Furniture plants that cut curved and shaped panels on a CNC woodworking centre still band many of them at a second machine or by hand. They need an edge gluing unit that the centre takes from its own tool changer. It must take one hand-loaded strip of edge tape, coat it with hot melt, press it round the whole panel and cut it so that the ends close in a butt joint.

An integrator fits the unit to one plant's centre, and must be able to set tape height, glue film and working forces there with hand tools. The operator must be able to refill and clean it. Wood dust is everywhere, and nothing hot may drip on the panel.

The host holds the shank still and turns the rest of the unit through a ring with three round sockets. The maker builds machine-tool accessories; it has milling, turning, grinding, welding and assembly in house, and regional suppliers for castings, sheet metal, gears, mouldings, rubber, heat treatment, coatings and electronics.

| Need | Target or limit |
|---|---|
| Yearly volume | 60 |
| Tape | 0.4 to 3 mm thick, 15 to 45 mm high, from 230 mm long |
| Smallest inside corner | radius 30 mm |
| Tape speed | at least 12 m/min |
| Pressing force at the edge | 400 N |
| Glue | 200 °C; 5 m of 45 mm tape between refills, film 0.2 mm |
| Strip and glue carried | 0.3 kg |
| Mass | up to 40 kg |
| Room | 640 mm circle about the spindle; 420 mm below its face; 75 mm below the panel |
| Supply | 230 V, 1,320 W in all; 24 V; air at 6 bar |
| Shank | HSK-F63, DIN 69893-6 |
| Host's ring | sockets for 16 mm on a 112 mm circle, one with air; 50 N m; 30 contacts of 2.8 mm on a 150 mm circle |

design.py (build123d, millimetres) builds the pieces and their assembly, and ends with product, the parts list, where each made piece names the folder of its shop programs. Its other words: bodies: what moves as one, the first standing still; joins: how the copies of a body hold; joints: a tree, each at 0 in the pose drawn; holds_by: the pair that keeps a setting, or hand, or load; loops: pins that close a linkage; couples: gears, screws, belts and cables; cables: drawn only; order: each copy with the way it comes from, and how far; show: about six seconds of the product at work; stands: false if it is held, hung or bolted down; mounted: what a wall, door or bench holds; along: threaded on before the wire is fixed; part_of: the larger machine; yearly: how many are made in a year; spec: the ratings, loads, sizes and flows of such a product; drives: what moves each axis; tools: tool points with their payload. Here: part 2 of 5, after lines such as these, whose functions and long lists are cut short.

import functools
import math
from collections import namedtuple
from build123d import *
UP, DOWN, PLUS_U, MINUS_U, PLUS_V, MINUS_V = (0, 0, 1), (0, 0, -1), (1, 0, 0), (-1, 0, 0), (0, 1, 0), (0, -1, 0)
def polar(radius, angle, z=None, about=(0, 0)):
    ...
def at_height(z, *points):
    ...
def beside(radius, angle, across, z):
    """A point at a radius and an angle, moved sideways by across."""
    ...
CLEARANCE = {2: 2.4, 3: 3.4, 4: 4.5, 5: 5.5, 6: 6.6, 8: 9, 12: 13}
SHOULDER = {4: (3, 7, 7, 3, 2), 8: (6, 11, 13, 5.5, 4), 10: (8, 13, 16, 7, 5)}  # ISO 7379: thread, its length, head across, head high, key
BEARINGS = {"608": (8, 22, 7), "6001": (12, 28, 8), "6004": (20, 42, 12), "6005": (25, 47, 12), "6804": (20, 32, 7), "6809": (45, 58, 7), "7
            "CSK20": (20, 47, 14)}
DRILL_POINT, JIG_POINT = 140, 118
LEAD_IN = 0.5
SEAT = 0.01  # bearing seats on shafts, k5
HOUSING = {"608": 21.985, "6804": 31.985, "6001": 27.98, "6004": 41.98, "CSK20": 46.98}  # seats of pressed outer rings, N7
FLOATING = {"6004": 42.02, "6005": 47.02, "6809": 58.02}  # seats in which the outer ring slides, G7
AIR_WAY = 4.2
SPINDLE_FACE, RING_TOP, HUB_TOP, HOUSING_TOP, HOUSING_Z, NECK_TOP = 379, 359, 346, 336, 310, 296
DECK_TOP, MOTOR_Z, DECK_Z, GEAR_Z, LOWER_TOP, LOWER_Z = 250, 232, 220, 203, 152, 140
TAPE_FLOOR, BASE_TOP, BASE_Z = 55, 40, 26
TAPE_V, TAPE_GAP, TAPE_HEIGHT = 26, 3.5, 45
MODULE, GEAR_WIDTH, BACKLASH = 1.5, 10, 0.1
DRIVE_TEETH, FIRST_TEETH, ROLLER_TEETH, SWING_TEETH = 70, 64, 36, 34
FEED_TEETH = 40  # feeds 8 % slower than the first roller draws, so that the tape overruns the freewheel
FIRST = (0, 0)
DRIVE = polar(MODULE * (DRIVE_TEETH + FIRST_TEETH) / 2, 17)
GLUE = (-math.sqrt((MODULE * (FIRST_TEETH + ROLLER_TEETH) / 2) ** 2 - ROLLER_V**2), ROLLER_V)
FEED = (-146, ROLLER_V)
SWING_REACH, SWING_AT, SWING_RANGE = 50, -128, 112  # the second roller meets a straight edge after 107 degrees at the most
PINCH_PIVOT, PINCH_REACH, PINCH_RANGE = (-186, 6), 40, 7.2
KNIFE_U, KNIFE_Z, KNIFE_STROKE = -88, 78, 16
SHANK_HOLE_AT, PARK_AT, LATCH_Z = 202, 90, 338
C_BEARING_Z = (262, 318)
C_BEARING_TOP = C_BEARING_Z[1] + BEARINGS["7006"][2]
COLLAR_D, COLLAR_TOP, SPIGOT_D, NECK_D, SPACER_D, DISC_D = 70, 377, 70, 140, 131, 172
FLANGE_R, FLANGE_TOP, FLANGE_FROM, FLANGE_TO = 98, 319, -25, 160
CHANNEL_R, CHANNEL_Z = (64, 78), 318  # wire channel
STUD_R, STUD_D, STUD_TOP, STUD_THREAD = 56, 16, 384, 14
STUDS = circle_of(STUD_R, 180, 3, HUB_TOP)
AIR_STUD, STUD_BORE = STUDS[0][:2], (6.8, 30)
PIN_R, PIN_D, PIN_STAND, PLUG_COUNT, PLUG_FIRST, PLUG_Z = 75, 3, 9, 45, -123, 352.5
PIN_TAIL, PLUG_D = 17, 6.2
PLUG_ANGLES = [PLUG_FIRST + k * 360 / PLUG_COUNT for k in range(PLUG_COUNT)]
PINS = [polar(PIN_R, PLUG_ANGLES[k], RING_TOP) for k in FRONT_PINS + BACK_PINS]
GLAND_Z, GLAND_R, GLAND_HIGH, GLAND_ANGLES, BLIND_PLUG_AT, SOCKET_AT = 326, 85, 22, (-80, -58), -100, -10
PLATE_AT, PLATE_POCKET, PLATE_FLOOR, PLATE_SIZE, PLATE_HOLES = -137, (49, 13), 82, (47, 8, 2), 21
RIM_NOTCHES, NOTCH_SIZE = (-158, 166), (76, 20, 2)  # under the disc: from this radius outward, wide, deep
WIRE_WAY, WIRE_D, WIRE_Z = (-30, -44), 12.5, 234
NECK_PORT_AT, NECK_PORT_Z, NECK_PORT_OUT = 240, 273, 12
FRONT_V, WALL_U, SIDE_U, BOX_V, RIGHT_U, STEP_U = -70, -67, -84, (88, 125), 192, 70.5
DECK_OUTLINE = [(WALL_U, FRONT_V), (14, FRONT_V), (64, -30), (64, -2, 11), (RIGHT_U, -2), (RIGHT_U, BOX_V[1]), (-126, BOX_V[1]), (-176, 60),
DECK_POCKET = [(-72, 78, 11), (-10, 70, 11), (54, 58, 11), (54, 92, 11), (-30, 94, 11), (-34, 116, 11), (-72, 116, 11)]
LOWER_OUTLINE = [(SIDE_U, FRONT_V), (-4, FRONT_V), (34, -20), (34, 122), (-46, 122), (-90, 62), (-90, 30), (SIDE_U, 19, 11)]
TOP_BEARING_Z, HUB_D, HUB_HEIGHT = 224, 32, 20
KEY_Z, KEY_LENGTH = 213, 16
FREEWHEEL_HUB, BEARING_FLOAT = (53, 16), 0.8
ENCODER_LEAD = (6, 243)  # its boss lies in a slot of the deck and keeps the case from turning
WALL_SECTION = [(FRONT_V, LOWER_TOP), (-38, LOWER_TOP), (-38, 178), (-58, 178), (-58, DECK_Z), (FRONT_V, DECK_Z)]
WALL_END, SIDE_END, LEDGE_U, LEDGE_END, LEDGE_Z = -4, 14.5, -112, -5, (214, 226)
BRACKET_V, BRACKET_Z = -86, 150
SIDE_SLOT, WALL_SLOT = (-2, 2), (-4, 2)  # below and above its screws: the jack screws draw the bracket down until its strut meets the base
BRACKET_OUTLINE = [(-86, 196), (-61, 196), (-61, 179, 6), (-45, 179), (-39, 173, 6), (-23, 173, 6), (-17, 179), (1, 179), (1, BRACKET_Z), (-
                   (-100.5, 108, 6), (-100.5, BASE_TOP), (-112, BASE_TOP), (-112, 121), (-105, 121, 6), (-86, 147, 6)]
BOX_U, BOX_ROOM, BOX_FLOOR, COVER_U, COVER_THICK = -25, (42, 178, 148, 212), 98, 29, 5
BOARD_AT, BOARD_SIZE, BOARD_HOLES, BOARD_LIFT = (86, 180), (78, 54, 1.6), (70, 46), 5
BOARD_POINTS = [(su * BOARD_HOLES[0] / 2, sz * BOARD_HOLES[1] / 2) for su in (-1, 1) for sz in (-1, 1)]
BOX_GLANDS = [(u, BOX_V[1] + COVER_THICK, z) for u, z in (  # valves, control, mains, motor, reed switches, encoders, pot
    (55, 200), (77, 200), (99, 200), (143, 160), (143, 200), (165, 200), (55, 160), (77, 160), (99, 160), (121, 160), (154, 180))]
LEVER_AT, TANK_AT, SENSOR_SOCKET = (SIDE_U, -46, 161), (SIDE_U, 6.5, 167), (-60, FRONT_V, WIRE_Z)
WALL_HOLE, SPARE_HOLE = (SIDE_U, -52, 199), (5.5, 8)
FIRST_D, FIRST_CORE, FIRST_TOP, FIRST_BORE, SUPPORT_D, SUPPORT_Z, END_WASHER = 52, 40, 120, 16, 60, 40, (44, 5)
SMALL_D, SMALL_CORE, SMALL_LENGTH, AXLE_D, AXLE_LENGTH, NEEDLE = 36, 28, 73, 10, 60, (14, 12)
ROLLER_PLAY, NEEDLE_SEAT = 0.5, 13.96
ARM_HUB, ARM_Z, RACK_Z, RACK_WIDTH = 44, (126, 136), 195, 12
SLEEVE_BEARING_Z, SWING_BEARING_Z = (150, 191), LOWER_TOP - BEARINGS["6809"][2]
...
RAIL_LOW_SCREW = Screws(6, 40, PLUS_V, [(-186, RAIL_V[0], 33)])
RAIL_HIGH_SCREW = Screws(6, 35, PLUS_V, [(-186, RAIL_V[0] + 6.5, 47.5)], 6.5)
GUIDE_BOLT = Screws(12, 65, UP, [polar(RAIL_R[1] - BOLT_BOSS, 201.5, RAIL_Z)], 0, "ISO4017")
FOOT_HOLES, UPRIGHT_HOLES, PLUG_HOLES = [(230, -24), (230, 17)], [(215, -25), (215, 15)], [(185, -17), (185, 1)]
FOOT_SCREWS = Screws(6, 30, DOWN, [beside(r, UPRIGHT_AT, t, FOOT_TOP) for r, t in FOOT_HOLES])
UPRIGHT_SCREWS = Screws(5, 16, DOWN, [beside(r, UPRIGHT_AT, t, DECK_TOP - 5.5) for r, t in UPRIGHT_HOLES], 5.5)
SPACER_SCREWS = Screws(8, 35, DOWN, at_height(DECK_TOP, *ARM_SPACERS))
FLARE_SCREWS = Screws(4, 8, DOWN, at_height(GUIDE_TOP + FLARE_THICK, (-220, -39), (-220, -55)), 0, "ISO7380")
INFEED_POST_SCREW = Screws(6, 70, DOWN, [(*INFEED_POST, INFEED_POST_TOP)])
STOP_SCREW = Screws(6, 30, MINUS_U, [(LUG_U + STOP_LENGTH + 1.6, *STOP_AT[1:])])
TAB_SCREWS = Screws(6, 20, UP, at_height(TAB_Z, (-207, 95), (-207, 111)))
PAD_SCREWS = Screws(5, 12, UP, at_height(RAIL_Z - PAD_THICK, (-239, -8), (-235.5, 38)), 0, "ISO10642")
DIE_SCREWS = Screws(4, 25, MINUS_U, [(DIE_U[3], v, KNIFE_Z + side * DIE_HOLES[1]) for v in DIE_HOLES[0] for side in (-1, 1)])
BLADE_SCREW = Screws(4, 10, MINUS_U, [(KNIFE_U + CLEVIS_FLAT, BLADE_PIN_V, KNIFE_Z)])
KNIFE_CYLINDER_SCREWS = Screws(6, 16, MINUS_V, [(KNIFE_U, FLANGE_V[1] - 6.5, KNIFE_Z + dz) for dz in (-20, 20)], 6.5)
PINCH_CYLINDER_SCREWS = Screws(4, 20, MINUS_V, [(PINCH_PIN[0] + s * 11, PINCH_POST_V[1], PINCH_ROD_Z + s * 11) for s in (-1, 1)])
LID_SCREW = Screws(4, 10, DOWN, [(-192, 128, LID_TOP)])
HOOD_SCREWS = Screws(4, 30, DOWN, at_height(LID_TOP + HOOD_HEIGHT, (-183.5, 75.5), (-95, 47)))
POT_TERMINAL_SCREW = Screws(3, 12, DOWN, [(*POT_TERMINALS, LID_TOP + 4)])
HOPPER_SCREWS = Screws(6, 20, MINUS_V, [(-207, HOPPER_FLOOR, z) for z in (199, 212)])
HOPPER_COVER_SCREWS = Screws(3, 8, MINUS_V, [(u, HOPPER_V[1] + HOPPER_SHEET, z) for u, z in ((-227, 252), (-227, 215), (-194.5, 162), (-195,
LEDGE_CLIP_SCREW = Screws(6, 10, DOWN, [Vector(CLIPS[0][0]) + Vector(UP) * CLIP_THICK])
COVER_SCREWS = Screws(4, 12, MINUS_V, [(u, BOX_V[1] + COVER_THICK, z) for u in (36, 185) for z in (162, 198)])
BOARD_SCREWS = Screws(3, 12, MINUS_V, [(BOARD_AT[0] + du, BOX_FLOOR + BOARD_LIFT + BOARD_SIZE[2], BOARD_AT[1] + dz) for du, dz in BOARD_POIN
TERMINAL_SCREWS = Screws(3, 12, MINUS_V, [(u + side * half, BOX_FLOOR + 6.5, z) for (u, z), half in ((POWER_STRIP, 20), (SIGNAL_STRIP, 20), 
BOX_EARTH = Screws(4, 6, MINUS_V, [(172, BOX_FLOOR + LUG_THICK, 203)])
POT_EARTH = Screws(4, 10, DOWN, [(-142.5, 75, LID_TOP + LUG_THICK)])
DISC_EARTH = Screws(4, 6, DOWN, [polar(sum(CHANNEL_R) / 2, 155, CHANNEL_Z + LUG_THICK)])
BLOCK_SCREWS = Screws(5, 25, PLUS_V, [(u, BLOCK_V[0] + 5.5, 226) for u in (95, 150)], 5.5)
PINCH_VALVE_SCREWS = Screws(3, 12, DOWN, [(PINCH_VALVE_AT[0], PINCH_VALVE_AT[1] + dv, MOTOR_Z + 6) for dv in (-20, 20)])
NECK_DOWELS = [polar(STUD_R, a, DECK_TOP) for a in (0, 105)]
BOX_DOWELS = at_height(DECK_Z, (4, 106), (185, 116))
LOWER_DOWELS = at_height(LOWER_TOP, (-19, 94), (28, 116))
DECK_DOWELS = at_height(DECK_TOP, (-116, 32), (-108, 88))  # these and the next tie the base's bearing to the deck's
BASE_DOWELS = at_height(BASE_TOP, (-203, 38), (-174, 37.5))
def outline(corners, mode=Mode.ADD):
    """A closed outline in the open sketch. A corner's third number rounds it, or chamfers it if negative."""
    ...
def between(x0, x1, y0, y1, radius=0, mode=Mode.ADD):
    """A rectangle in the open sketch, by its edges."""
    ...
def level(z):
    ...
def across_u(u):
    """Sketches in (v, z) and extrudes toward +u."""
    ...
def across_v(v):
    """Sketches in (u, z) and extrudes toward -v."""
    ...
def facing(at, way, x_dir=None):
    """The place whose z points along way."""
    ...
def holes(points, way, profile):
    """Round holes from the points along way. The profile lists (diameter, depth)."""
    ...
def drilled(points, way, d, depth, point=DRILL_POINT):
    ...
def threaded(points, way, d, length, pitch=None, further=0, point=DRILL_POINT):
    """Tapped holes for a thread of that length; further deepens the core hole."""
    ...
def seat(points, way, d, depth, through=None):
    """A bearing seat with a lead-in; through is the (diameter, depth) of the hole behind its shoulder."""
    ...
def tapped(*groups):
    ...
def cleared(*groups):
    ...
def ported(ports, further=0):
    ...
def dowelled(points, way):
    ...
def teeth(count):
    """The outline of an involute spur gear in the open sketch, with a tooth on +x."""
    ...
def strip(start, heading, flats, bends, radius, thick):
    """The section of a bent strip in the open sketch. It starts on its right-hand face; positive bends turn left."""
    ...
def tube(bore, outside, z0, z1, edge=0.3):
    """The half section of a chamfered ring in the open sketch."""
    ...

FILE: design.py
def make_coupling_housing():
    rim, (hub, wall) = DISC_D / 2, CHANNEL_R
    lead = math.degrees(math.acos(rim / FLANGE_R))
    with BuildPart() as housing:
        with BuildSketch(Plane.XZ):
            outline([(SPIGOT_D / 2, HOUSING_Z, -LEAD_IN), (rim, HOUSING_Z), (rim, HOUSING_TOP), (wall, HOUSING_TOP), (wall, CHANNEL_Z), (hub, CHANNEL_Z), (hub, HUB_TOP), (SPIGOT_D / 2, HUB_TOP, -LEAD_IN)])
        revolve(axis=Axis.Z)
        with BuildSketch(level(HOUSING_Z)):
            with BuildLine():
                ThreePointArc(polar(FLANGE_R, FLANGE_FROM), polar(FLANGE_R, 90), polar(FLANGE_R, FLANGE_TO))
                Polyline(polar(FLANGE_R, FLANGE_TO), polar(rim - 0.5, FLANGE_TO + lead), (0, 0), polar(rim - 0.5, FLANGE_FROM - lead), polar(FLANGE_R, FLANGE_FROM))
            make_face()
            Circle(wall + 2, mode=Mode.SUBTRACT)
        extrude(amount=FLANGE_TOP - HOUSING_Z)
        with BuildSketch(level(CHANNEL_Z)):  # from the channel to the wire way
            with Locations(WIRE_WAY):
                SlotCenterPoint((WIRE_WAY[0] * 0.15, WIRE_WAY[1] * 0.15), (0, 0), WIRE_D + 1)
        extrude(amount=HUB_TOP - CHANNEL_Z, mode=Mode.SUBTRACT)
        holes([(*WIRE_WAY, CHANNEL_Z)], DOWN, [(WIRE_D, 0), (WIRE_D, CHANNEL_Z - HOUSING_Z)])
        with BuildSketch(level(HOUSING_Z)):
            for angle in RIM_NOTCHES:
                outline([(*beside(r, angle, side * NOTCH_SIZE[1] / 2, 0)[:2], 4.5) for r, side in ((NOTCH_SIZE[0], -1), (FLANGE_R + 10, -1), (FLANGE_R + 10, 1), (NOTCH_SIZE[0], 1))])
        extrude(amount=NOTCH_SIZE[2], mode=Mode.SUBTRACT)
        with BuildSketch(Plane(facing(polar(PLATE_FLOOR, PLATE_AT, GLAND_Z), polar(1, PLATE_AT, 0)))):
            RectangleRounded(*PLATE_POCKET, 1.5)
        extrude(amount=rim - PLATE_FLOOR + 1, mode=Mode.SUBTRACT)
        cleared(NECK_BOLTS, SOCKET_SCREWS)
        tapped(RING_SCREWS, PLATE_SCREWS)
        threaded(DISC_EARTH.seats, DOWN, DISC_EARTH.d, DISC_EARTH.length, further=CHANNEL_Z - HOUSING_Z + 2)
        threaded(STUDS, DOWN, 10, STUD_THREAD)
        holes([STUDS[0]], DOWN, [(AIR_WAY, 0), (AIR_WAY, HUB_TOP - HOUSING_Z)])
        for angle in (*GLAND_ANGLES, BLIND_PLUG_AT):  # M12 x 1.5
            holes([polar(GLAND_R, angle, GLAND_Z)], polar(-1, angle, 0), [(18, -8), (18, 0), (12, 0), (12, 10)])
        holes([polar(rim + 1, SOCKET_AT, GLAND_Z + 3)], polar(-1, SOCKET_AT, 0), [(7.5, 0), (7.5, 12)])
    return housing.part


def make_contact_ring():
    with BuildPart() as ring:
        with BuildSketch(Plane.XZ):
            outline([(COLLAR_D / 2 + 0.2, HUB_TOP), (CHANNEL_R[1] + 0.5, HUB_TOP), (CHANNEL_R[1] + 0.5, HOUSING_TOP + 0.1), (DISC_D / 2 - 1, HOUSING_TOP + 0.1), (DISC_D / 2 - 1, HUB_TOP),
                     (DISC_D / 2, HUB_TOP), (DISC_D / 2, RING_TOP, -0.5), (COLLAR_D / 2 + 0.2, RING_TOP)])
        revolve(axis=Axis.Z)
        holes(PINS, DOWN, [(4.6, 0), (4.6, 2), (PIN_D, 2), (PIN_D, RING_TOP - HUB_TOP)])
        holes(STUDS, UP, [(STUD_D + 0.5, 0), (STUD_D + 0.5, RING_TOP - HUB_TOP)])
        cleared(RING_SCREWS)
        for angle in PLUG_ANGLES:  # the wires are soldered to the pins' tails, so no clamp screws lie behind the plugs
            drilled([polar(DISC_D / 2 + 1, angle, PLUG_Z)], polar(-1, angle, 0), PLUG_D, 6.5, JIG_POINT)
    return ring.part


PIN_KNURL = (-12, -3)  # bites into the ring


def make_contact_pin():
    with BuildPart() as pin:
        with BuildSketch(Plane.XZ):
            outline([(0, -PIN_TAIL), (1.1, -PIN_TAIL), (1.1, -13), (PIN_D / 2 + 0.03, -12.5), (PIN_D / 2 + 0.03, -2), (2.2, -2), (2.2, 0), (1.4, 0), (1.4, PIN_STAND, -0.5), (0, PIN_STAND)])
        revolve(axis=Axis.Z)
    return pin.part


def make_drive_stud():
    top, (mouth_d, mouth_depth) = STUD_TOP - HUB_TOP, STUD_BORE
    with BuildPart() as stud:
        with BuildSketch(Plane.XZ):
            outline([(AIR_WAY / 2, -STUD_THREAD), (5, -STUD_THREAD, -1), (5, -2.5), (3.9, -2.5), (3.9, 0), (STUD_D / 2, 0), (STUD_D / 2, top, -1), (AIR_WAY / 2, top)])
        revolve(axis=Axis.Z)
        drilled([(0, 0, top)], DOWN, mouth_d, mouth_depth)
        with BuildSketch():  # spanner flats
            with Locations((0, -9), (0, 9)):
                Rectangle(STUD_D, 4)
        extrude(amount=10, mode=Mode.SUBTRACT)
    return stud.part


O_RING, O_RING_DEPTH = (6, 1.5), 1.2


def make_spacer_ring():
    waist = SPACER_D / 2 - 3
    with BuildPart() as ring:
        with BuildSketch(Plane.XZ):
            outline([(SPIGOT_D / 2, NECK_TOP, -LEAD_IN), (waist, NECK_TOP), (waist, NECK_TOP + 2), (SPACER_D / 2, NECK_TOP + 2), (SPACER_D / 2, HOUSING_Z - 5),
                     (waist, HOUSING_Z - 5), (waist, HOUSING_Z), (SPIGOT_D / 2, HOUSING_Z, -LEAD_IN)])
        revolve(axis=Axis.Z)
        cleared(NECK_BOLTS)
        height, recess = HOUSING_Z - NECK_TOP, O_RING[0] + 2 * O_RING[1] + 0.1
        holes([(*WIRE_WAY, NECK_TOP)], UP, [(WIRE_D, 0), (WIRE_D, height)])
        holes([(*AIR_STUD, NECK_TOP)], UP, [(recess, 0), (recess, O_RING_DEPTH), (AIR_WAY, O_RING_DEPTH), (AIR_WAY, height - O_RING_DEPTH), (recess, height - O_RING_DEPTH), (recess, height)])
    return ring.part


def make_neck():
    bore, spigot = BEARINGS["7006"][1] / 2, SPIGOT_D / 2 - 0.05
    with BuildPart() as neck:
        with BuildSketch(Plane.XZ):
            outline([(bore, DECK_TOP, -1), (NECK_D / 2, DECK_TOP, -0.5), (NECK_D / 2, NECK_TOP, -1.5), (spigot, NECK_TOP), (spigot, HUB_TOP, -1), (23, HUB_TOP), (23, C_BEARING_TOP), (bore, C_BEARING_TOP)])
        revolve(axis=Axis.Z)
        with BuildSketch(Plane(facing(NECK_PORT.seats[0], NECK_PORT.way))):
            RectangleRounded(18, 15, 4.5)
        extrude(amount=30, mode=Mode.SUBTRACT)
        ported(NECK_PORT, NECK_PORT_OUT + 1)
        drilled([(*AIR_STUD, NECK_TOP)], DOWN, AIR_WAY, NECK_TOP - NECK_PORT_Z + 3)
        holes([(*WIRE_WAY, DECK_TOP)], UP, [(WIRE_D, 0), (WIRE_D, NECK_TOP - DECK_TOP)])
        holes([polar(SPIGOT_D / 2 + 1, 0, LATCH_Z)], MINUS_U, [(8, 0), (8, 15)])  # M8 ball plunger
        cleared(NECK_BOLTS)
        tapped(COLLAR_SCREWS)
        dowelled(NECK_DOWELS, UP)
    return neck.part


def make_bearing_sleeve():  # between the outer rings
    with BuildPart() as sleeve:
        with BuildSketch(Plane.XZ):
            tube(48, BEARINGS["7006"][1] - 0.2, 0, C_BEARING_Z[1] - C_BEARING_Z[0] - BEARINGS["7006"][2])
        revolve(axis=Axis.Z)
    return sleeve.part


def make_retaining_ring():  # under the lower outer ring
    with BuildPart() as ring:
        with BuildSketch(Plane.XZ):
            tube(48, BEARINGS["7006"][1] - 0.2, 0, C_BEARING_Z[0] - DECK_TOP)
        revolve(axis=Axis.Z)
    return ring.part


def make_rating_plate():
    with BuildPart() as plate:
        with BuildSketch():
            RectangleRounded(*PLATE_SIZE[:2], 1)
            with Locations((-PLATE_HOLES, 0), (PLATE_HOLES, 0)):
                Circle(CLEARANCE[2] / 2, mode=Mode.SUBTRACT)
        extrude(amount=PLATE_SIZE[2])
    return plate.part


# ================================================================ gear case
def make_deck():
    with BuildPart() as deck:
        with BuildSketch(level(DECK_Z)):
            outline(DECK_OUTLINE)
        extrude(amount=DECK_TOP - DECK_Z)
        with BuildSketch(level(MOTOR_Z)):
            between(STEP_U, RIGHT_U, FRONT_V, BOX_V[1])
            outline(DECK_POCKET)
        extrude(amount=DECK_TOP - MOTOR_Z, mode=Mode.SUBTRACT)
        seat(at_height(DECK_TOP, FIRST, GLUE), DOWN, HOUSING["6004"], DECK_TOP - TOP_BEARING_Z, (36, DECK_TOP - DECK_Z))
        seat([(*FEED, DECK_TOP)], DOWN, FLOATING["6004"], DECK_TOP - TOP_BEARING_Z + BEARING_FLOAT, (36, DECK_TOP - DECK_Z))
        seat([(*DRIVE, MOTOR_Z)], DOWN, 30, MOTOR_Z - DECK_Z)
        drilled([(*WIRE_WAY, DECK_TOP)], DOWN, WIRE_D, DECK_TOP - WIRE_Z + 7)
        threaded([(WIRE_WAY[0], FRONT_V, WIRE_Z)], PLUS_V, 16, 6, 1.5, WIRE_WAY[1] - FRONT_V + 2, JIG_POINT)
        threaded([SENSOR_SOCKET], PLUS_V, 8, 6, further=WIRE_WAY[1] - FRONT_V + 3, point=JIG_POINT)
        drilled([(WALL_U, WIRE_WAY[1], WIRE_Z)], PLUS_U, 6.8, WIRE_WAY[0] - WALL_U, JIG_POINT)  # from the socket to the wire way
        with BuildSketch(level(ENCODER_LEAD[1] - ENCODER_LEAD[0] / 2 - 0.5)):
            with Locations((FEED[0] - 25, FEED[1])):
                Rectangle(20, ENCODER_LEAD[0] + 0.5)
        extrude(amount=DECK_TOP - MOTOR_Z, mode=Mode.SUBTRACT)
        cleared(MOTOR_SCREWS, WALL_SCREWS, BOX_SCREWS, BOX_END_SCREW, MANIFOLD_SCREWS)
        tapped(NECK_BOLTS, IDLER_SCREW, TOP_SCREWS, BLOCK_SCREWS, PINCH_VALVE_SCREWS)
        dowelled(NECK_DOWELS + DECK_DOWELS, DOWN)
        dowelled(BOX_DOWELS, UP)
    return deck.part


def make_lower_deck():
    thick = LOWER_TOP - LOWER_Z
    with BuildPart() as deck:
        with BuildSketch(level(LOWER_Z)):
            outline(LOWER_OUTLINE)
        extrude(amount=thick)
        seat([(*FIRST, LOWER_TOP)], DOWN, FLOATING["6809"], LOWER_TOP - SWING_BEARING_Z, (54, thick))
        seat([(*GLUE, LOWER_TOP)], DOWN, FLOATING["6005"], thick)
        holes([START_SENSOR], UP, [(8, 0), (8, LOWER_TOP - START_SENSOR[2])])  # M8 x 1
        cleared(LOWER_WALL_SCREWS, LOWER_SIDE_SCREWS, LOWER_BOX_SCREWS)
        dowelled(LOWER_DOWELS, DOWN)
    return deck.part


def make_front_wall():
    with BuildPart() as wall:
        with BuildSketch(across_u(WALL_U)):
            outline(WALL_SECTION)
        extrude(amount=WALL_END - WALL_U)
        holes([(SWING_ROD_U, FRONT_V, RACK_Z)], PLUS_V, [(16, 0), (16, 15)])  # M16 x 1.5, the cylinder's nose
        threaded([(WALL_U, *LEVER_AT[1:])], PLUS_U, 6, 9)
        tapped(WALL_SCREWS, LOWER_WALL_SCREWS, BRACKET_WALL_SCREWS)
    return wall.part


def make_side_wall():
    with BuildPart() as wall:
        with BuildSketch(across_u(SIDE_U)):
            between(FRONT_V, SIDE_END, LOWER_TOP, LEDGE_Z[0])
        extrude(amount=WALL_U - SIDE_U)
        with BuildSketch(level(LEDGE_Z[0])):
            between(LEDGE_U, WALL_U, FRONT_V, LEDGE_END)
        extrude(amount=LEDGE_Z[1] - LEDGE_Z[0])
        holes([LEVER_AT], PLUS_U, [(CLEARANCE[6], 0), (CLEARANCE[6], WALL_U - SIDE_U)])
        threaded([TANK_AT], PLUS_U, 8, 10)
        drilled([WALL_HOLE], PLUS_U, *SPARE_HOLE)
        threaded(LEDGE_CLIP_SCREW.seats, DOWN, LEDGE_CLIP_SCREW.d, LEDGE_CLIP_SCREW.length, further=15)
        cleared(RACK_GUIDE_SCREWS)
        tapped(BRACKET_SIDE_SCREWS, LOWER_SIDE_SCREWS, SPACER_SCREWS)
    return wall.part


def make_bracket():
    with BuildPart() as bracket:
        with BuildSketch(across_v(FRONT_V)):
            outline(BRACKET_OUTLINE)
            for group, (below, above) in ((BRACKET_SIDE_SCREWS, SIDE_SLOT), (BRACKET_WALL_SCREWS, WALL_SLOT)):
                with Locations(*((u, z + (below + above) / 2) for u, _, z in group.seats)):
                    SlotCenterToCenter(above - below, CLEARANCE[group.d], rotation=90, mode=Mode.SUBTRACT)
        extrude(amount=FRONT_V - BRACKET_V)
        tapped(JACK_SCREWS, STRUT_SCREW)
    return bracket.part


def make_junction_box():
    with BuildPart() as box:
        with BuildSketch(across_v(BOX_V[1])):
            outline([(BOX_U, LOWER_TOP), (40, LOWER_TOP, 5.5), (40, LOWER_Z), (RIGHT_U, LOWER_Z), (RIGHT_U, DECK_Z), (BOX_U, DECK_Z)])
        extrude(amount=BOX_V[1] - BOX_V[0])
        with BuildSketch(across_v(BOX_V[1])):
            between(BOX_ROOM[0], BOX_ROOM[1], *BOX_ROOM[2:], 5.5)
        extrude(amount=BOX_V[1] - BOX_FLOOR, mode=Mode.SUBTRACT)
        tapped(BOX_SCREWS, BOX_END_SCREW, LOWER_BOX_SCREWS, COVER_SCREWS, BOARD_SCREWS, TERMINAL_SCREWS, BOX_EARTH)
        dowelled(BOX_DOWELS, DOWN)
        dowelled(LOWER_DOWELS, UP)
    return box.part


def make_box_cover():
    with BuildPart() as cover:
        with BuildSketch(across_v(BOX_V[1] + COVER_THICK)):
            between(COVER_U, RIGHT_U, LOWER_Z + 1, DECK_Z - 1, 4)
        extrude(amount=COVER_THICK)
        holes(BOX_GLANDS, MINUS_V, [(12, 0), (12, COVER_THICK)])  # M12 x 1.5
        cleared(COVER_SCREWS)
    return cover.part


def make_valve_board():
    with BuildPart() as board:
        with BuildSketch():
            Rectangle(*BOARD_SIZE[:2])
            with Locations(*BOARD_POINTS):
                Circle(1.6, mode=Mode.SUBTRACT)
        extrude(amount=BOARD_SIZE[2])
    return board.part


# ================================================================ gears and shafts
GEAR_KEY, CORE_KEY = (6, 3.5, 2.8), (5, 3, 2.3)  # DIN 6885: width, depth in the shaft, depth in the hub
GEAR_BORE = BEARINGS["6004"][0]
SHAFT_END = TOP_BEARING_Z + BEARINGS["6004"][2] - 0.3
CORE_KEY_Z, CORE_KEY_LENGTH = 100, 25


def keyway(bore, key, z0, z1):
    with BuildSketch(level(z0)) as section:
        between(0, bore / 2 + key[2], -key[0] / 2, key[0] / 2)
    extrude(section.sketch, amount=z1 - z0, mode=Mode.SUBTRACT)


def keyseat(d, key, z, length):
    with BuildSketch(Plane((d / 2 - key[1], 0, z), x_dir=UP, z_dir=PLUS_U)) as slot:
        SlotOverall(length, key[0])
    extrude(slot.sketch, amount=key[1] + 1, mode=Mode.SUBTRACT)


def keyed_gear(count):
    with BuildPart() as gear:
        with BuildSketch():
            teeth(count)
        extrude(amount=GEAR_WIDTH)
        with BuildSketch(Plane.XZ):
            outline([(0, 0), (HUB_D / 2, 0), (HUB_D / 2, HUB_HEIGHT, -LEAD_IN), (0, HUB_HEIGHT)])
        revolve(axis=Axis.Z)
        holes([(0, 0, 0)], UP, [(GEAR_BORE + 1, 0), (GEAR_BORE, LEAD_IN), (GEAR_BORE, HUB_HEIGHT)])
        keyway(GEAR_BORE, GEAR_KEY, 0, HUB_HEIGHT)
    return gear.part


def make_first_gear():
    return keyed_gear(FIRST_TEETH)


def make_roller_gear():
    return keyed_gear(ROLLER_TEETH)


def make_feed_gear():
    (hub, height), (_, outside, width) = FREEWHEEL_HUB, BEARINGS["CSK20"]
    with BuildPart() as gear:
        with BuildSketch():
            teeth(FEED_TEETH)
        extrude(amount=GEAR_WIDTH)
        with BuildSketch(Plane.XZ):
            outline([(0, 0), (hub / 2, 0), (hub / 2, height, -LEAD_IN), (0, height)])
        revolve(axis=Axis.Z)
        seat([(0, 0, 0)], UP, HOUSING["CSK20"], width, (outside - 5, height))
    return gear.part


def make_drive_gear():
    with BuildPart() as gear:
        with BuildSketch():
            teeth(DRIVE_TEETH)
        extrude(amount=GEAR_WIDTH)
        seat([(0, 0, GEAR_WIDTH)], DOWN, GEAR_BORE, GEAR_WIDTH)
    return gear.part


def make_idler_gear():
    with BuildPart() as gear:
        with BuildSketch():
            teeth(ROLLER_TEETH)
        extrude(amount=GEAR_WIDTH)
        seat([(0, 0, 0)], UP, HOUSING["608"], IDLER_BEARING_Z + BEARINGS["608"][2] - GEAR_Z, (18, GEAR_WIDTH))
    return gear.part


def make_idler_spacer():
    with BuildPart() as spacer:
        with BuildSketch(Plane.XZ):
            tube(8.2, 12, 0, DECK_Z - IDLER_BEARING_Z - BEARINGS["608"][2], 0.2)
        revolve(axis=Axis.Z)
    return spacer.part


def journal_of(bearing):
    return (BEARINGS[bearing][0] + SEAT) / 2


SHOULDER_D, COLLAR_Z = 24, SLEEVE_BEARING_Z[1] + BEARINGS["6804"][2]


def gear_end(end=SHAFT_END):
    """The top of a roller's shaft: a shoulder, then one seat for the gear and the bearing."""
    return [(SHOULDER_D / 2, GEAR_Z, -0.3), (journal_of("6004"), GEAR_Z), (journal_of("6004"), end, -LEAD_IN)]


def make_roller_shaft():
    bore, journal, end = FIRST_BORE / 2 - 0.01, journal_of("6804"), SUPPORT_Z + 0.3
    with BuildPart() as shaft:
        with BuildSketch(Plane.XZ):
            outline([(0, end), (bore, end, -LEAD_IN), (bore, FIRST_TOP), (journal, FIRST_TOP, -LEAD_IN), (journal, COLLAR_Z), (SHOULDER_D / 2, COLLAR_Z, -0.3), *gear_end(), (0, SHAFT_END)])
        revolve(axis=Axis.Z)
        tapped(FIRST_SCREW, SUPPORT_SCREW)
        holes([(0, 0, end)], UP, [(8.9, 0), (8, 0.8)])  # centre for the tailstock
        keyseat(GEAR_BORE, GEAR_KEY, KEY_Z, KEY_LENGTH)
        keyseat(FIRST_BORE, CORE_KEY, CORE_KEY_Z, CORE_KEY_LENGTH)
    return shaft.part


TIP_R, TIP_Z = GLUE_TIP / 2 - 0.05, (BUSH_Z + 0.5, SPIRAL_Z[0] - SPIRAL_RING)


def make_glue_roller():  # knurled over the tape's height and heated by the melt; the neck keeps the heat from the bearing
    journal, (neck, neck_z, neck_top) = journal_of("6005"), HEAT_NECK
    (root, crest), (low, high), relief = (d / 2 for d in SPIRAL_D), SPIRAL_Z, SPIRAL_D[0] / 2 - 0.5
    with BuildPart() as groove:
        with BuildLine():
            Helix(SPIRAL_LEAD, SPIRAL_LEAD, root, lefthand=True)
        with BuildSketch(Plane.XZ):
            between(root, crest + 1, 0, SPIRAL_GROOVE)
        sweep(is_frenet=True)
    with BuildPart() as roller:
        with BuildSketch(Plane.XZ):
            between(0, crest, low, high)
        revolve(axis=Axis.Z)
        for turn in (-1, 0):
            add(Pos(0, 0, low + 1 + turn * SPIRAL_LEAD) * groove.part, mode=Mode.SUBTRACT)
        with BuildSketch(Plane.XZ):
            outline([(0, TIP_Z[0]), (TIP_R, TIP_Z[0], -LEAD_IN), (TIP_R, TIP_Z[1]), (relief, TIP_Z[1], -0.3), (relief, low), (0, low)])
            outline([(0, high), (relief, high), (relief, high + SPIRAL_RING), (crest, high + SPIRAL_RING), (crest, ROLLER_FOOT), (ROLLER_D / 2, ROLLER_FOOT, -0.3), (ROLLER_D / 2, neck_z),
                     (neck / 2, neck_z), (neck / 2, neck_top), (ROLLER_D / 2, neck_top), (ROLLER_D / 2, LOWER_Z, -0.3), (journal, LOWER_Z), (journal, LOWER_TOP + 1),
                     (SHOULDER_D / 2, LOWER_TOP + 2), *gear_end(), (0, SHAFT_END)])
        revolve(axis=Axis.Z)
        threaded([(0, 0, SHAFT_SEAT)], DOWN, GLUE_SCREW.d, GLUE_SCREW.length)
        keyseat(GEAR_BORE, GEAR_KEY, KEY_Z, KEY_LENGTH)
    return roller.part


ENCODER_Z, ENCODER_SHAFT, ENCODER_SPRING, FEED_ENDS = TOP_BEARING_Z + BEARINGS["6004"][2], 10, 1.5, (FEED_BEARING_Z + 0.3, 246)
FEED_JOURNAL = BEARINGS["6001"][0] / 2 - 0.006  # g6: with the end screw out, the base slides off it


def make_feed_roller():  # knurled over the tape's height; once the first roller draws, it is the encoder's measuring wheel
    (foot, top), journal, stub = FEED_ENDS, FEED_JOURNAL, ENCODER_SHAFT / 2 - 0.025  # the encoder's wheel is bonded on the stub
    with BuildPart() as roller:
        with BuildSketch(Plane.XZ):
            outline([(0, foot), (journal, foot, -LEAD_IN), (journal, BASE_TOP), (8, BASE_TOP), (8, ROLLER_Z[0]), (ROLLER_D / 2, ROLLER_Z[0], -1), (ROLLER_D / 2, ROLLER_Z[1], -1),
                     (SHOULDER_D / 2, ROLLER_Z[1]), *gear_end(ENCODER_Z + 1), (stub, ENCODER_Z + 1), (stub, top, -LEAD_IN), (0, top)])
        revolve(axis=Axis.Z)
        threaded([(0, 0, FEED_SCREW.seats[0][2])], UP, FEED_SCREW.d, FEED_SCREW.length)
    return roller.part


# ================================================================ pressure rollers
def make_first_core():
    with BuildPart() as core:
        with BuildSketch(Plane.XZ):
            outline([(FIRST_BORE / 2, 0, -LEAD_IN), (FIRST_CORE / 2, 0), (FIRST_CORE / 2, FIRST_TOP - TAPE_FLOOR), (FIRST_BORE / 2, FIRST_TOP - TAPE_FLOOR, -LEAD_IN)])
        revolve(axis=Axis.Z)
        keyway(FIRST_BORE, CORE_KEY, 0, FIRST_TOP - TAPE_FLOOR)
    return core.part


def tyre(core, outside, length):
    with BuildPart() as rubber:
        with BuildSketch(Plane.XZ):
            outline([(core / 2, 0), (outside / 2, 0, 0.8), (outside / 2, length, 0.8), (core / 2, length)])
        revolve(axis=Axis.Z)
    return rubber.part


def make_first_tyre():
    return tyre(FIRST_CORE, FIRST_D, FIRST_TOP - TAPE_FLOOR)


def make_small_tyre():
    return tyre(SMALL_CORE, SMALL_D, SMALL_LENGTH)


def make_support_disc():
    with BuildPart() as disc:
        with BuildSketch(Plane.XZ):
            tube(FIRST_BORE, SUPPORT_D, 0, TAPE_FLOOR - SUPPORT_Z, LEAD_IN)
        revolve(axis=Axis.Z)
    return disc.part


def make_end_washer():
    with BuildPart() as washer:
        with BuildSketch(Plane.XZ):
            outline([(4.25, 0), (END_WASHER[0] / 2, 0, -1), (END_WASHER[0] / 2, END_WASHER[1]), (4.25, END_WASHER[1])])
        revolve(axis=Axis.Z)
    return washer.part


AXLE_SEAT = SMALL_LENGTH + ROLLER_PLAY - AXLE_LENGTH


def make_small_core():
    with BuildPart() as core:
        with BuildSketch(Plane.XZ):
            outline([(9, 0), (SMALL_CORE / 2, 0), (SMALL_CORE / 2, SMALL_LENGTH), (NEEDLE_SEAT / 2, SMALL_LENGTH, -0.3), (NEEDLE_SEAT / 2, AXLE_SEAT), (9, AXLE_SEAT)])
        revolve(axis=Axis.Z)
    return core.part


SLEEVE_R = 23.5


def make_swing_sleeve():  # turns in the lower deck and carries the first roller's shaft
    journal, top = journal_of("6809"), RACK_Z + RACK_WIDTH / 2
    with BuildPart() as sleeve:
        with BuildSketch(Plane.XZ):
            outline([(0, ARM_Z[1]), (journal, ARM_Z[1], -LEAD_IN), (journal, LOWER_TOP), (SLEEVE_R, LOWER_TOP), (SLEEVE_R, top), (0, top)])
        revolve(axis=Axis.Z)
        with BuildSketch(level(top - RACK_WIDTH)):
            teeth(SWING_TEETH)
        extrude(amount=RACK_WIDTH)
        seat([(0, 0, top)], DOWN, HOUSING["6804"], top - SLEEVE_BEARING_Z[0] + 0.3, (26, top - ARM_Z[1]))
        tapped(SWING_SCREWS)
    return sleeve.part


def make_roller_spacer():  # between the inner rings in the swing sleeve
    with BuildPart() as spacer:
        with BuildSketch(Plane.XZ):
            tube(20.2, 23.5, 0, SLEEVE_BEARING_Z[1] - SLEEVE_BEARING_Z[0] - BEARINGS["6804"][2])
        revolve(axis=Axis.Z)
    return spacer.part


def axle_boss(reach):
    """Takes the whole thread of a roller's axle."""
    thread, length = SHOULDER[AXLE_D][:2]
    with BuildSketch() as eye:
        with Locations((reach, 0)):
            Circle(thread - 0.5)
    extrude(eye.sketch, amount=length)
    holes([(reach, 0, 0)], UP, [(thread, 0), (thread, length)])

def make_swing_arm():
    thick, eye = ARM_Z[1] - ARM_Z[0], 10
    lean = math.degrees(math.acos((ARM_HUB / 2 - eye) / SWING_REACH))
    with BuildPart() as arm:
        with BuildSketch():
            with BuildLine():
                hub = ThreePointArc(polar(ARM_HUB / 2, lean), (-ARM_HUB / 2, 0), polar(ARM_HUB / 2, -lean))
                tip = ThreePointArc(polar(eye, -lean, about=(SWING_REACH, 0)), (SWING_REACH + eye, 0), polar(eye, lean, about=(SWING_REACH, 0)))
                Line(hub @ 1, tip @ 0)
                Line(tip @ 1, hub @ 0)
            make_face()
            Circle(12, mode=Mode.SUBTRACT)
        extrude(amount=thick)
        axle_boss(SWING_REACH)
        holes([Vector(u, v, 0).rotate(Axis.Z, -SWING_AT) for u, v, _ in SWING_SCREWS.seats], UP, [(CLEARANCE[4], 0), (CLEARANCE[4], thick)])
    return arm.part


RACK_STEP = math.pi * MODULE
RACK_GAPS = [k * RACK_STEP for k in range(math.ceil(RACK_V[0] / RACK_STEP), math.floor(RACK_V[1] / RACK_STEP) + 1)]


def make_rack():
    tip, root, slope = RACK_PITCH_U + MODULE, RACK_PITCH_U - 1.25 * MODULE, math.tan(math.radians(20))
    wide, narrow = (RACK_STEP / 4 + BACKLASH / 2 + (u - RACK_PITCH_U) * slope for u in (tip, root))
    with BuildPart() as rack:
        with BuildSketch(level(-RACK_WIDTH / 2)):
            between(RACK_BACK, tip, *RACK_V)
            for v in RACK_GAPS:
                outline([(tip, v - wide), (tip, v + wide), (root, v + narrow), (root, v - narrow)], Mode.SUBTRACT)
        extrude(amount=RACK_WIDTH)
        threaded([(SWING_ROD_U, RACK_V[0], 0)], PLUS_V, 6, 10)
    return rack.part


def make_rack_guide():
    with BuildPart() as guide:
        with BuildSketch(level(RACK_Z - RACK_WIDTH / 2)):
            outline([(WALL_U, -17), (RACK_BACK - 0.1, -17, -1), (RACK_BACK - 0.1, 13, -1), (WALL_U, 13)])
        extrude(amount=RACK_WIDTH)
        tapped(RACK_GUIDE_SCREWS)
    return guide.part


def make_pinch_post():
    height = PINCH_HUB_Z - BASE_TOP
    with BuildPart() as post:
        with BuildSketch(Plane.XZ):
            between(0, 9, 0, height)
        revolve(axis=Axis.Z)
        chamfer(post.edges().filter_by(GeomType.CIRCLE), 0.5)
        threaded([(0, 0, PIVOT_SCREW.seats[0][2] - BASE_TOP)], UP, PIVOT_SCREW.d, PIVOT_SCREW.length)
        threaded([(0, 0, height)], DOWN, *SHOULDER[AXLE_D][:2])
    return post.part


def make_pinch_lever():
    thick, pin = PINCH_Z[1] - PINCH_Z[0], (PINCH_PIN[0] - PINCH_PIVOT[0], PINCH_PIN[1] - PINCH_PIVOT[1])
    with BuildPart() as lever:
        with BuildSketch():
            outline([(-9, -9, 8), (pin[0] - 10, pin[1] - 7, 5), (PINCH_REACH + 9, pin[1] - 7, 12), (PINCH_REACH + 9, 9, 8), (-9, 9, 8)])
            with Locations((pin[0] + 0.5, pin[1])):
                SlotOverall(9, 5.1, mode=Mode.SUBTRACT)
        extrude(amount=thick)
        with BuildSketch():  # the long hub takes the roller's tilt
            Circle(8)
        extrude(amount=PINCH_HUB_Z - PINCH_Z[0])
        holes([(0, 0, thick)], DOWN, [(AXLE_D, 0), (AXLE_D, PINCH_Z[1] - PINCH_HUB_Z)])
        axle_boss(PINCH_REACH)
    return lever.part


def make_cylinder_stand():
    with BuildPart() as stand:
        with BuildSketch(across_v(PINCH_POST_V[1])):
            outline([(PINCH_PIN[0] - 16, BASE_TOP), (PINCH_PIN[0] + 16, BASE_TOP), (PINCH_PIN[0] + 16, PINCH_ROD_Z + 16, 3), (PINCH_PIN[0] - 16, PINCH_ROD_Z + 16, 3)])
        extrude(amount=PINCH_POST_V[1] - PINCH_POST_V[0])
        holes([(PINCH_PIN[0], PINCH_POST_V[1], PINCH_ROD_Z)], MINUS_V, [(11, 0), (11, PINCH_POST_V[1] - PINCH_POST_V[0])])
        cleared(PINCH_CYLINDER_SCREWS)
        tapped(STAND_SCREWS)
        threaded([at for at, _ in THROTTLES], PLUS_U, 5, 4)
    return stand.part


# ================================================================ glue pot
def make_glue_pot():
    with BuildPart() as pot:
        with BuildSketch(level(POT_Z)) as foot:
            outline(POT_FOOT)
            with Locations(GUTTER):
                Circle(GUTTER_R + GUTTER_WALL)
            fillet(foot.vertices().sort_by_distance((GUTTER[0] - GUTTER_R - GUTTER_WALL, POT_V, 0))[0], 8.5)
        extrude(amount=RIM_Z - POT_Z)
        with BuildSketch(level(GUTTER_Z)):
            with Locations(GUTTER):
                Circle(GUTTER_R)
            SlotArc(Edge.make_line(*GUTTER_LINK), WAY_WIDTH)
        extrude(amount=RIM_Z - GUTTER_Z, mode=Mode.SUBTRACT)
        with BuildSketch(level(RIM_Z)):
            outline(POT_WALL)
            with Locations(BLADE_RELIEF[0]):
                Circle(BLADE_RELIEF[1], mode=Mode.SUBTRACT)
        extrude(amount=POT_TOP - RIM_Z)
        with BuildSketch(level(SUMP_Z)):
            outline(POT_ROOM)
        extrude(amount=POT_TOP - SUMP_Z, mode=Mode.SUBTRACT)
        for z, reach in ((RISER_Z, RISER_R[1]), (WEIR_Z, WEIR_R)):  # the riser, and the weir at its top
            with BuildSketch(level(z)):
                SlotArc(Edge.make_line(*(polar(r, RISER_AT, about=GLUE) for r in (RISER_R[0], reach))), WAY_WIDTH)
            extrude(amount=POT_TOP - z, mode=Mode.SUBTRACT)
        steps = [(ROLLER_D + 1.2, POT_TOP, GUTTER_Z), (SPIRAL_D[1] + 0.3, GUTTER_Z, BUSH_Z + GLUE_BUSH[1]), (GLUE_BUSH[0], BUSH_Z + GLUE_BUSH[1], BUSH_Z)]
        holes([(*GLUE, POT_TOP)], DOWN, [(d, POT_TOP - z) for d, *ends in steps for z in ends])
        holes(at_height(POT_TOP, *GATES), DOWN, [(GATE_D + 0.1, 0), (GATE_D + 0.1, POT_TOP - GATE_Z)])
        threaded([DRAIN], MINUS_V, 12, 11, 1.5, DRAIN[1] - GLUE[1] - INLET_R, JIG_POINT)
        drilled(at_height(POT_TOP, *HEATERS), DOWN, HEATER_SIZE[0], HEATER_SIZE[1])  # reamed, to pass the heat
        drilled(at_height(POT_TOP, *PROBES), DOWN, PROBE_SIZE[0] + 0.1, PROBE_SIZE[1])
        threaded(at_height(POT_TOP, *CUT_OUTS), DOWN, 4, 6)
        threaded(at_height(POT_Z, HANDLE_AT), UP, *HANDLE_THREAD)
        tapped(LID_SCREW, HOOD_SCREWS, POT_TERMINAL_SCREW, POT_EARTH, CARRIER_SCREWS)
    return pot.part


def make_pot_carrier():  # three screws from below free it, and the pot drops off the glue roller
    with BuildPart() as carrier:
        with BuildSketch(level(POT_Z - CARRIER_THICK)):
            outline(CARRIER_OUTLINE)
            with Locations(*POT_FEET):
                Circle(POT_SCREW[0] / 2 + POT_FLOAT, mode=Mode.SUBTRACT)
            with Locations(HANDLE_AT):
                Circle(CLEARANCE[HANDLE_THREAD[0]] / 2, mode=Mode.SUBTRACT)
            with Locations((FEED[0] - 8, FEED[1] + 4)):  # lengthens the way of the heat
                Circle(18, mode=Mode.SUBTRACT)
        extrude(amount=CARRIER_THICK)
        cleared(CARRIER_SCREWS)
    return carrier.part


def make_heat_barrier():
    with BuildPart() as barrier:
        with BuildSketch(level(POT_Z)):
            outline(BARRIER_OUTLINE)
            with Locations(*POT_FEET):
                Circle(POT_SCREW[0] / 2 + 0.25, mode=Mode.SUBTRACT)
        extrude(amount=BASE_Z - POT_Z)
    return barrier.part


def make_pot_lid():
    with BuildPart() as lid:
        with BuildSketch(level(POT_TOP)):
            outline(LID_OUTLINE)
            for points, d in (([GLUE], ROLLER_D + 1.2), (GATES, 4.2), (HEATERS, HEATER_SIZE[2] + 0.4), (PROBES, PROBE_SIZE[2] + 0.3), (CUT_OUTS, CUT_OUT_SIZE[0] + 0.6)):
                with Locations(*points):
                    Circle(d / 2, mode=Mode.SUBTRACT)
            between(DRUM_AT[0] - THROAT / 2 - 2, DRUM_AT[0] + THROAT / 2 + 2, HOPPER_FLOOR - 2, HOPPER_V[1] - 2, 4, Mode.SUBTRACT)
        extrude(amount=LID_THICK)
        with BuildSketch(level(LID_TOP)):
            for tick in TICKS:
                SlotArc(Edge.make_line(*tick), 0.3)
        extrude(amount=-0.3, mode=Mode.SUBTRACT)
        cleared(LID_SCREW, HOOD_SCREWS, POT_TERMINAL_SCREW, POT_EARTH)
    return lid.part


def make_terminal_hood():  # covers every mains joint of the pot
    with BuildPart() as hood:
        with BuildSketch(level(LID_TOP)):
            outline(HOOD_OUTLINE)
        extrude(amount=HOOD_HEIGHT)
        with BuildSketch(level(LID_TOP)):
            outline(HOOD_ROOM)
        extrude(amount=HOOD_HEIGHT - HOOD_ROOF, mode=Mode.SUBTRACT)
        holes([POT_PLUG], MINUS_V, [(12, 0), (12, POT_PLUG[1] - HOOD_ROOM[-1][1])])  # M12 x 1.5
        cleared(HOOD_SCREWS)
    return hood.part


def make_glue_bush():
    with BuildPart() as bush:
        with BuildSketch(Plane.XZ):
            tube(GLUE_TIP, GLUE_BUSH[0] + 0.05, 0, GLUE_BUSH[1], 0.4)
        revolve(axis=Axis.Z)
    return bush.part


def make_glue_gate():  # its flat opens the gap to the roller as it is turned
    height = POT_TOP - GATE_Z
    with BuildPart() as gate:
        with BuildSketch(Plane.XZ):
            outline([(0, 0), (GATE_D / 2, 0, -LEAD_IN), (GATE_D / 2, height), (1.5, height), (1.5, height + 1.2), (2, height + 1.2), (2, height + GATE_STEM, -0.5), (0, height + GATE_STEM)])
        revolve(axis=Axis.Z)
        with BuildSketch(across_u(GATE_D / 2 - 1)):
            between(-GATE_D, GATE_D, *(z - GATE_Z for z in GATE_FLAT))
        extrude(amount=2, mode=Mode.SUBTRACT)
        with BuildSketch(level(height + 0.6)):  # for the lever
            with Locations((-STEM_FLATS, 0), (STEM_FLATS, 0)):
                Rectangle(STEM_FLATS, GATE_D)
        extrude(amount=GATE_STEM, mode=Mode.SUBTRACT)
    return gate.part


def make_gate_lever():  # set from the side, and locked by the gate's nut
    with BuildPart() as lever:
        with BuildSketch(across_v(GATE_LEVER_WIDTH / 2)):
            strip((0, 0), 0, GATE_LEVER_FLATS, (90,), GATE_LEVER_THICK, GATE_LEVER_THICK)
        extrude(amount=GATE_LEVER_WIDTH)
        with BuildSketch():
            Circle(GATE_LEVER_HUB)
        extrude(amount=GATE_LEVER_THICK)
        with BuildSketch():
            Circle(2.1)
            Rectangle(GATE_D, STEM_FLATS + 0.2, mode=Mode.INTERSECT)
        extrude(amount=GATE_LEVER_THICK, mode=Mode.SUBTRACT)
    return lever.part


def make_hopper():
    with BuildPart() as hopper:
        with BuildSketch(across_v(HOPPER_V[1])):
            outline(HOPPER_OUTLINE)
        extrude(amount=HOPPER_V[1] - HOPPER_V[0])
        with BuildSketch(across_v(HOPPER_V[1])):
            outline(HOPPER_ROOM)
            with Locations(DRUM_AT):
                Circle(DRUM_D / 2 + 0.1)
        extrude(amount=HOPPER_V[1] - HOPPER_FLOOR, mode=Mode.SUBTRACT)
        threaded([(*THUMB_SCREW, HOPPER_TOP)], DOWN, 4, 8)
        cleared(HOPPER_SCREWS)
        tapped(HOPPER_COVER_SCREWS)
    return hopper.part


def make_hopper_cover():
    with BuildPart() as cover:
        with BuildSketch(across_v(HOPPER_V[1] + HOPPER_SHEET)):
            outline([(u + (0.5 if u > -170 else -0.5), *rest) for u, *rest in HOPPER_OUTLINE])
            with Locations(DRUM_AT):
                Circle(DRUM_KNOB[0] / 2 + 0.4, mode=Mode.SUBTRACT)
        extrude(amount=HOPPER_SHEET)
        cleared(HOPPER_COVER_SCREWS)
    return cover.part


def make_hopper_lid():
    with BuildPart() as lid:
        with BuildSketch(level(HOPPER_TOP)):
            between(HOPPER_ROOM[5][0] - 1, HOPPER_OUTLINE[1][0] + 0.5, HOPPER_V[0], HOPPER_V[1] + HOPPER_SHEET, 2)
            with Locations(THUMB_SCREW):
                Circle(CLEARANCE[4] / 2, mode=Mode.SUBTRACT)
        extrude(amount=HOPPER_SHEET)
    return lid.part


def make_dosing_drum():  # shuts the throat in every position; the operator turns it to top up the sump, which is open to view
    (knob, reach), (wide, long, deep) = DRUM_KNOB, DRUM_POCKET
    with BuildPart() as drum:
        with BuildSketch(Plane.XZ):
            outline([(0, 0), (DRUM_D / 2, 0, -LEAD_IN), (DRUM_D / 2, DRUM_LENGTH, -0.3), (knob / 2, DRUM_LENGTH), (knob / 2, DRUM_LENGTH + reach, -1), (0, DRUM_LENGTH + reach)])
        revolve(axis=Axis.Z)
        with BuildSketch(across_u(DRUM_D / 2 - deep)):
            with Locations((0, DRUM_LENGTH / 2)):
                RectangleRounded(wide, long, 4.5)
        extrude(amount=deep + 1, mode=Mode.SUBTRACT)
    return drum.part


# ================================================================ knife
WINDOW_V, WINDOW_Z = TAPE_V + TAPE_GAP / 2, (TAPE_FLOOR, TAPE_FLOOR + TAPE_HEIGHT + 1)


def tape_window(u, length, throat, mouth):
    """A slot for the tape through the open part, with a funnel on the side where the tape comes in."""
    for width, depth, taper in ((throat, length, 0), (mouth, (mouth - throat) / 2 / math.tan(math.radians(FUNNEL_ANGLE)), FUNNEL_ANGLE)):
        with BuildSketch(across_u(u)) as window:
            with Locations((WINDOW_V, sum(WINDOW_Z) / 2)):
                SlotCenterToCenter(WINDOW_Z[1] - WINDOW_Z[0], width, rotation=90)
        extrude(window.sketch, amount=depth, taper=taper, mode=Mode.SUBTRACT)


def make_knife_block():
    with BuildPart() as block:
        with BuildSketch(across_u(CHEEK_U)):
            between(FLANGE_V[0], DIE_V[1], BASE_TOP, DIE_Z[1])
        extrude(amount=DIE_U[0] - CHEEK_U)
        with BuildSketch(across_u(DIE_U[0])):
            between(*FLANGE_V, BASE_TOP, DIE_Z[1])
        extrude(amount=KNIFE_SIDE - DIE_U[0])
        tape_window(CHEEK_U, DIE_U[0] - CHEEK_U, *BLOCK_WINDOW)
        holes([(KNIFE_U, FLANGE_V[0], KNIFE_Z)], PLUS_V, [(13, 0), (13, FLANGE_V[1] - FLANGE_V[0])])
        cleared(KNIFE_CYLINDER_SCREWS)
        tapped(DIE_SCREWS, KNIFE_SCREWS)
    return block.part


def make_die():  # one on each side of the blade: the first cuts with its sharp side, the second takes the cut end into its funnel
    with BuildPart() as die:
        with BuildSketch(across_u(0)):
            between(*DIE_V, *DIE_Z, 1)
            between(DIE_V[0] - 10, DIE_NOTCH[0], KNIFE_Z - DIE_NOTCH[1] / 2, KNIFE_Z + DIE_NOTCH[1] / 2, 6.5, Mode.SUBTRACT)
            with Locations(*((v, z) for _, v, z in DIE_SCREWS.seats)):
                Circle(CLEARANCE[DIE_SCREWS.d] / 2, mode=Mode.SUBTRACT)
        extrude(amount=DIE_THICK)
        tape_window(0, DIE_THICK, *DIE_WINDOW)
    return die.part


def make_die_spacer():  # set against the blade's edge within its holes
    half = DIE_HOLES[1] - (BLADE_Z[1] - BLADE_Z[0]) / 2 - 0.1
    with BuildPart() as spacer:
        with BuildSketch(across_u(0)):
            between(DIE_HOLES[0][0] - 7, DIE_V[1], -half, half, 1)
            with Locations(*((v, 0) for v in DIE_HOLES[0])):
                Circle(CLEARANCE[DIE_SCREWS.d] / 2, mode=Mode.SUBTRACT)
        extrude(amount=DIE_GAP)
    return spacer.part


BLADE_EDGE = [(BLADE_V[1] - BLADE_SLANT - BLADE_PIN_V, BLADE_Z[0] - KNIFE_Z), (BLADE_V[1] - BLADE_PIN_V, BLADE_Z[1] - KNIFE_Z)]  # the top leads, and holds the tape down


def make_blade():  # lies flat, with its screw hole as origin; with the pot dropped it is drawn out past the tape line
    (x0, y0), (x1, y1), back = *BLADE_EDGE, BLADE_V[0] - BLADE_PIN_V
    along = Vector(x1 - x0, y1 - y0).normalized()
    with BuildPart() as blade:
        with BuildSketch():
            outline([(back, y0, 2), *BLADE_EDGE, (back, y1, 2)])
            Circle(CLEARANCE[BLADE_SCREW.d] / 2, mode=Mode.SUBTRACT)
        extrude(amount=BLADE_THICK)
        with BuildSketch(Plane((x0, y0, 0), x_dir=(-along.Y, along.X, 0), z_dir=along)):
            outline([(0, 0), (2 * BLADE_THICK / math.tan(math.radians(BLADE_BEVEL)), 2 * BLADE_THICK), (0, 2 * BLADE_THICK)])
        extrude(amount=2 * (y1 - y0), both=True, mode=Mode.SUBTRACT)
    return blade.part


# ================================================================ tape infeed
def make_base():
    with BuildPart() as base:
        with BuildSketch(level(BASE_Z)) as plan:
            outline(BASE_OUTLINE)
            Circle(RAIL_R[0], mode=Mode.INTERSECT)
            between(*BASE_TAIL)
            fillet(plan.vertices().sort_by_distance((BASE_TAIL[0], RAIL_V[1] + 7, 0))[0], 10)
            fillet(plan.vertices().sort_by_distance((-198, LUG_V, 0))[0], 10)
            with Locations(GUIDE_BOLT.seats[0][:2]):
                Circle(BOLT_BOSS + 6, mode=Mode.SUBTRACT)
        extrude(amount=BASE_TOP - BASE_Z)
        seat([(*FEED, BASE_TOP)], DOWN, HOUSING["6001"], BEARINGS["6001"][2], (22, BASE_TOP - BASE_Z))
        cleared(JAW_SCREWS, KNIFE_SCREWS, STAND_SCREWS, PIVOT_SCREW, INFEED_SCREWS, STRUT_SCREW, RAIL_BLOCK_SCREW)
        cleared(OUTLET_SCREWS._replace(d=6))  # oversize: the outlet guide is set to the glue roller
        threaded(at_height(BASE_Z, *POT_FEET), UP, *SHOULDER[POT_SCREW[0]][:2], further=BASE_TOP)
        threaded(TAB_SCREWS.seats, UP, TAB_SCREWS.d, TAB_SCREWS.length, further=BASE_TOP)
        tapped(RAIL_DEEP_SCREW, RAIL_FLUSH_SCREW, RAIL_LOW_SCREW)
        dowelled(BASE_DOWELS, DOWN)
    return base.part


def make_rail():
    with BuildPart() as rail:
        with BuildSketch(level(RAIL_Z)) as plan:
            Circle(RAIL_R[1])
            Circle(RAIL_R[0], mode=Mode.SUBTRACT)
            between(-RAIL_R[1] - 1, LUG_U, *RAIL_V, mode=Mode.INTERSECT)
            between(-200, LUG_U, RAIL_V[0], LUG_V)
            fillet(plan.vertices().sort_by_distance((-198, LUG_V, 0))[0], 8.5)
            bolt = Vector(GUIDE_BOLT.seats[0][:2])
            with Locations(bolt + bolt.normalized() * -0.5):
                Circle(BOLT_BOSS - 0.5)
            fillet([corner for corner in plan.vertices() if abs(Vector(corner).length - RAIL_R[0]) < 0.01 and (Vector(corner) - bolt).length < BOLT_BOSS + 1], 8.5)
        extrude(amount=TAPE_FLOOR - RAIL_Z)
        with BuildSketch(level(RAIL_STEP[1])):
            between(-RAIL_R[1] - 1, LUG_U, RAIL_STEP[0], RAIL_V[1])
        extrude(amount=TAPE_FLOOR - RAIL_STEP[1], mode=Mode.SUBTRACT)
        threaded([(*HEIGHT_ROD, RAIL_STEP[1])], DOWN, 5, 10)
        cleared(RAIL_DEEP_SCREW, RAIL_FLUSH_SCREW, RAIL_LOW_SCREW, RAIL_HIGH_SCREW, GUIDE_BOLT)
        tapped(INFEED_POST_SCREW, STOP_SCREW, PAD_SCREWS)
    return rail.part


def make_rail_block():
    with BuildPart() as block:
        with BuildSketch(level(BASE_TOP)):
            outline([(-195, LUG_V, -3), (-160, LUG_V), (-160, -98), (-195, -98)])
        extrude(amount=TAPE_FLOOR - BASE_TOP)
        cleared(RAIL_BLOCK_SCREW)
        tapped(RAIL_HIGH_SCREW)
    return block.part


def make_rest_tab():
    with BuildPart() as tab:
        with BuildSketch(level(TAB_Z)):
            outline(TAB_OUTLINE)
            with Locations(TAB_HOLE):
                Circle(4.5, mode=Mode.SUBTRACT)
        extrude(amount=TAB_THICK)
        cleared(TAB_SCREWS)
    return tab.part


def make_rest_pad():
    with BuildPart() as pad:
        with BuildSketch(level(RAIL_Z - PAD_THICK)):
            outline(PAD_OUTLINE)
        extrude(amount=PAD_THICK)
        cleared(PAD_SCREWS)
    return pad.part


def make_stop_sleeve():
    with BuildPart() as sleeve:
        with BuildSketch(Plane.XZ):
            tube(CLEARANCE[6], 12, 0, STOP_LENGTH)
        revolve(axis=Axis.Z)
    return sleeve.part


def make_curved_guide():
    nose = polar(GUIDE_R - NOSE_R, NOSE_AT)
    with BuildPart() as guide:
        with BuildSketch(level(GUIDE_DROP[1])) as plan:
            with BuildLine():
                front = ThreePointArc(polar(GUIDE_R, GUIDE_FROM), polar(GUIDE_R, UPRIGHT_AT), polar(GUIDE_R, NOSE_AT))
                tip = ThreePointArc(front @ 1, polar(NOSE_R, NOSE_AT + 70, about=nose), polar(NOSE_R, NOSE_AT + 138, about=nose))
                Polyline(tip @ 1, *GUIDE_BACK, front @ 0)
            make_face()
            fillet(plan.vertices().sort_by_distance((*GUIDE_BACK[-1], 0))[0], 9)
        extrude(amount=GUIDE_TOP - GUIDE_DROP[1])
        with BuildSketch(level(GUIDE_DROP[1])):
            between(-GUIDE_R, 0, GUIDE_DROP[0], 0)
        extrude(amount=TAPE_FLOOR - GUIDE_DROP[1], mode=Mode.SUBTRACT)
        tapped(GUIDE_BOLT, RAIL_BLOCK_SCREW, FOOT_SCREWS, FLARE_SCREWS)
    return guide.part


def make_upright():  # x points away from the C axis
    recess = UPRIGHT_FRONT - FACET_DEPTH
    facets = [corner for z in FACET_Z for corner in ((recess, z + FACET_BAND, 12), (UPRIGHT_FRONT, z))]
    with BuildPart() as upright:
        with BuildSketch(across_v(UPRIGHT_SIDES[1])):
            outline([(UPRIGHT_BACK, GUIDE_TOP), (UPRIGHT_BACK, UPRIGHT_TOP), (UPRIGHT_FRONT, UPRIGHT_TOP), *facets, (recess, FOOT_TOP + 14, 40), (recess, FOOT_TOP), (FOOT_R, FOOT_TOP), (FOOT_R, GUIDE_TOP)])
        extrude(amount=UPRIGHT_SIDES[1] - UPRIGHT_SIDES[0])
        cleared(FOOT_SCREWS._replace(seats=at_height(FOOT_TOP, *FOOT_HOLES)))
        tapped(UPRIGHT_SCREWS._replace(seats=at_height(UPRIGHT_SCREWS.seats[0][2], *UPRIGHT_HOLES)))
    return upright.part
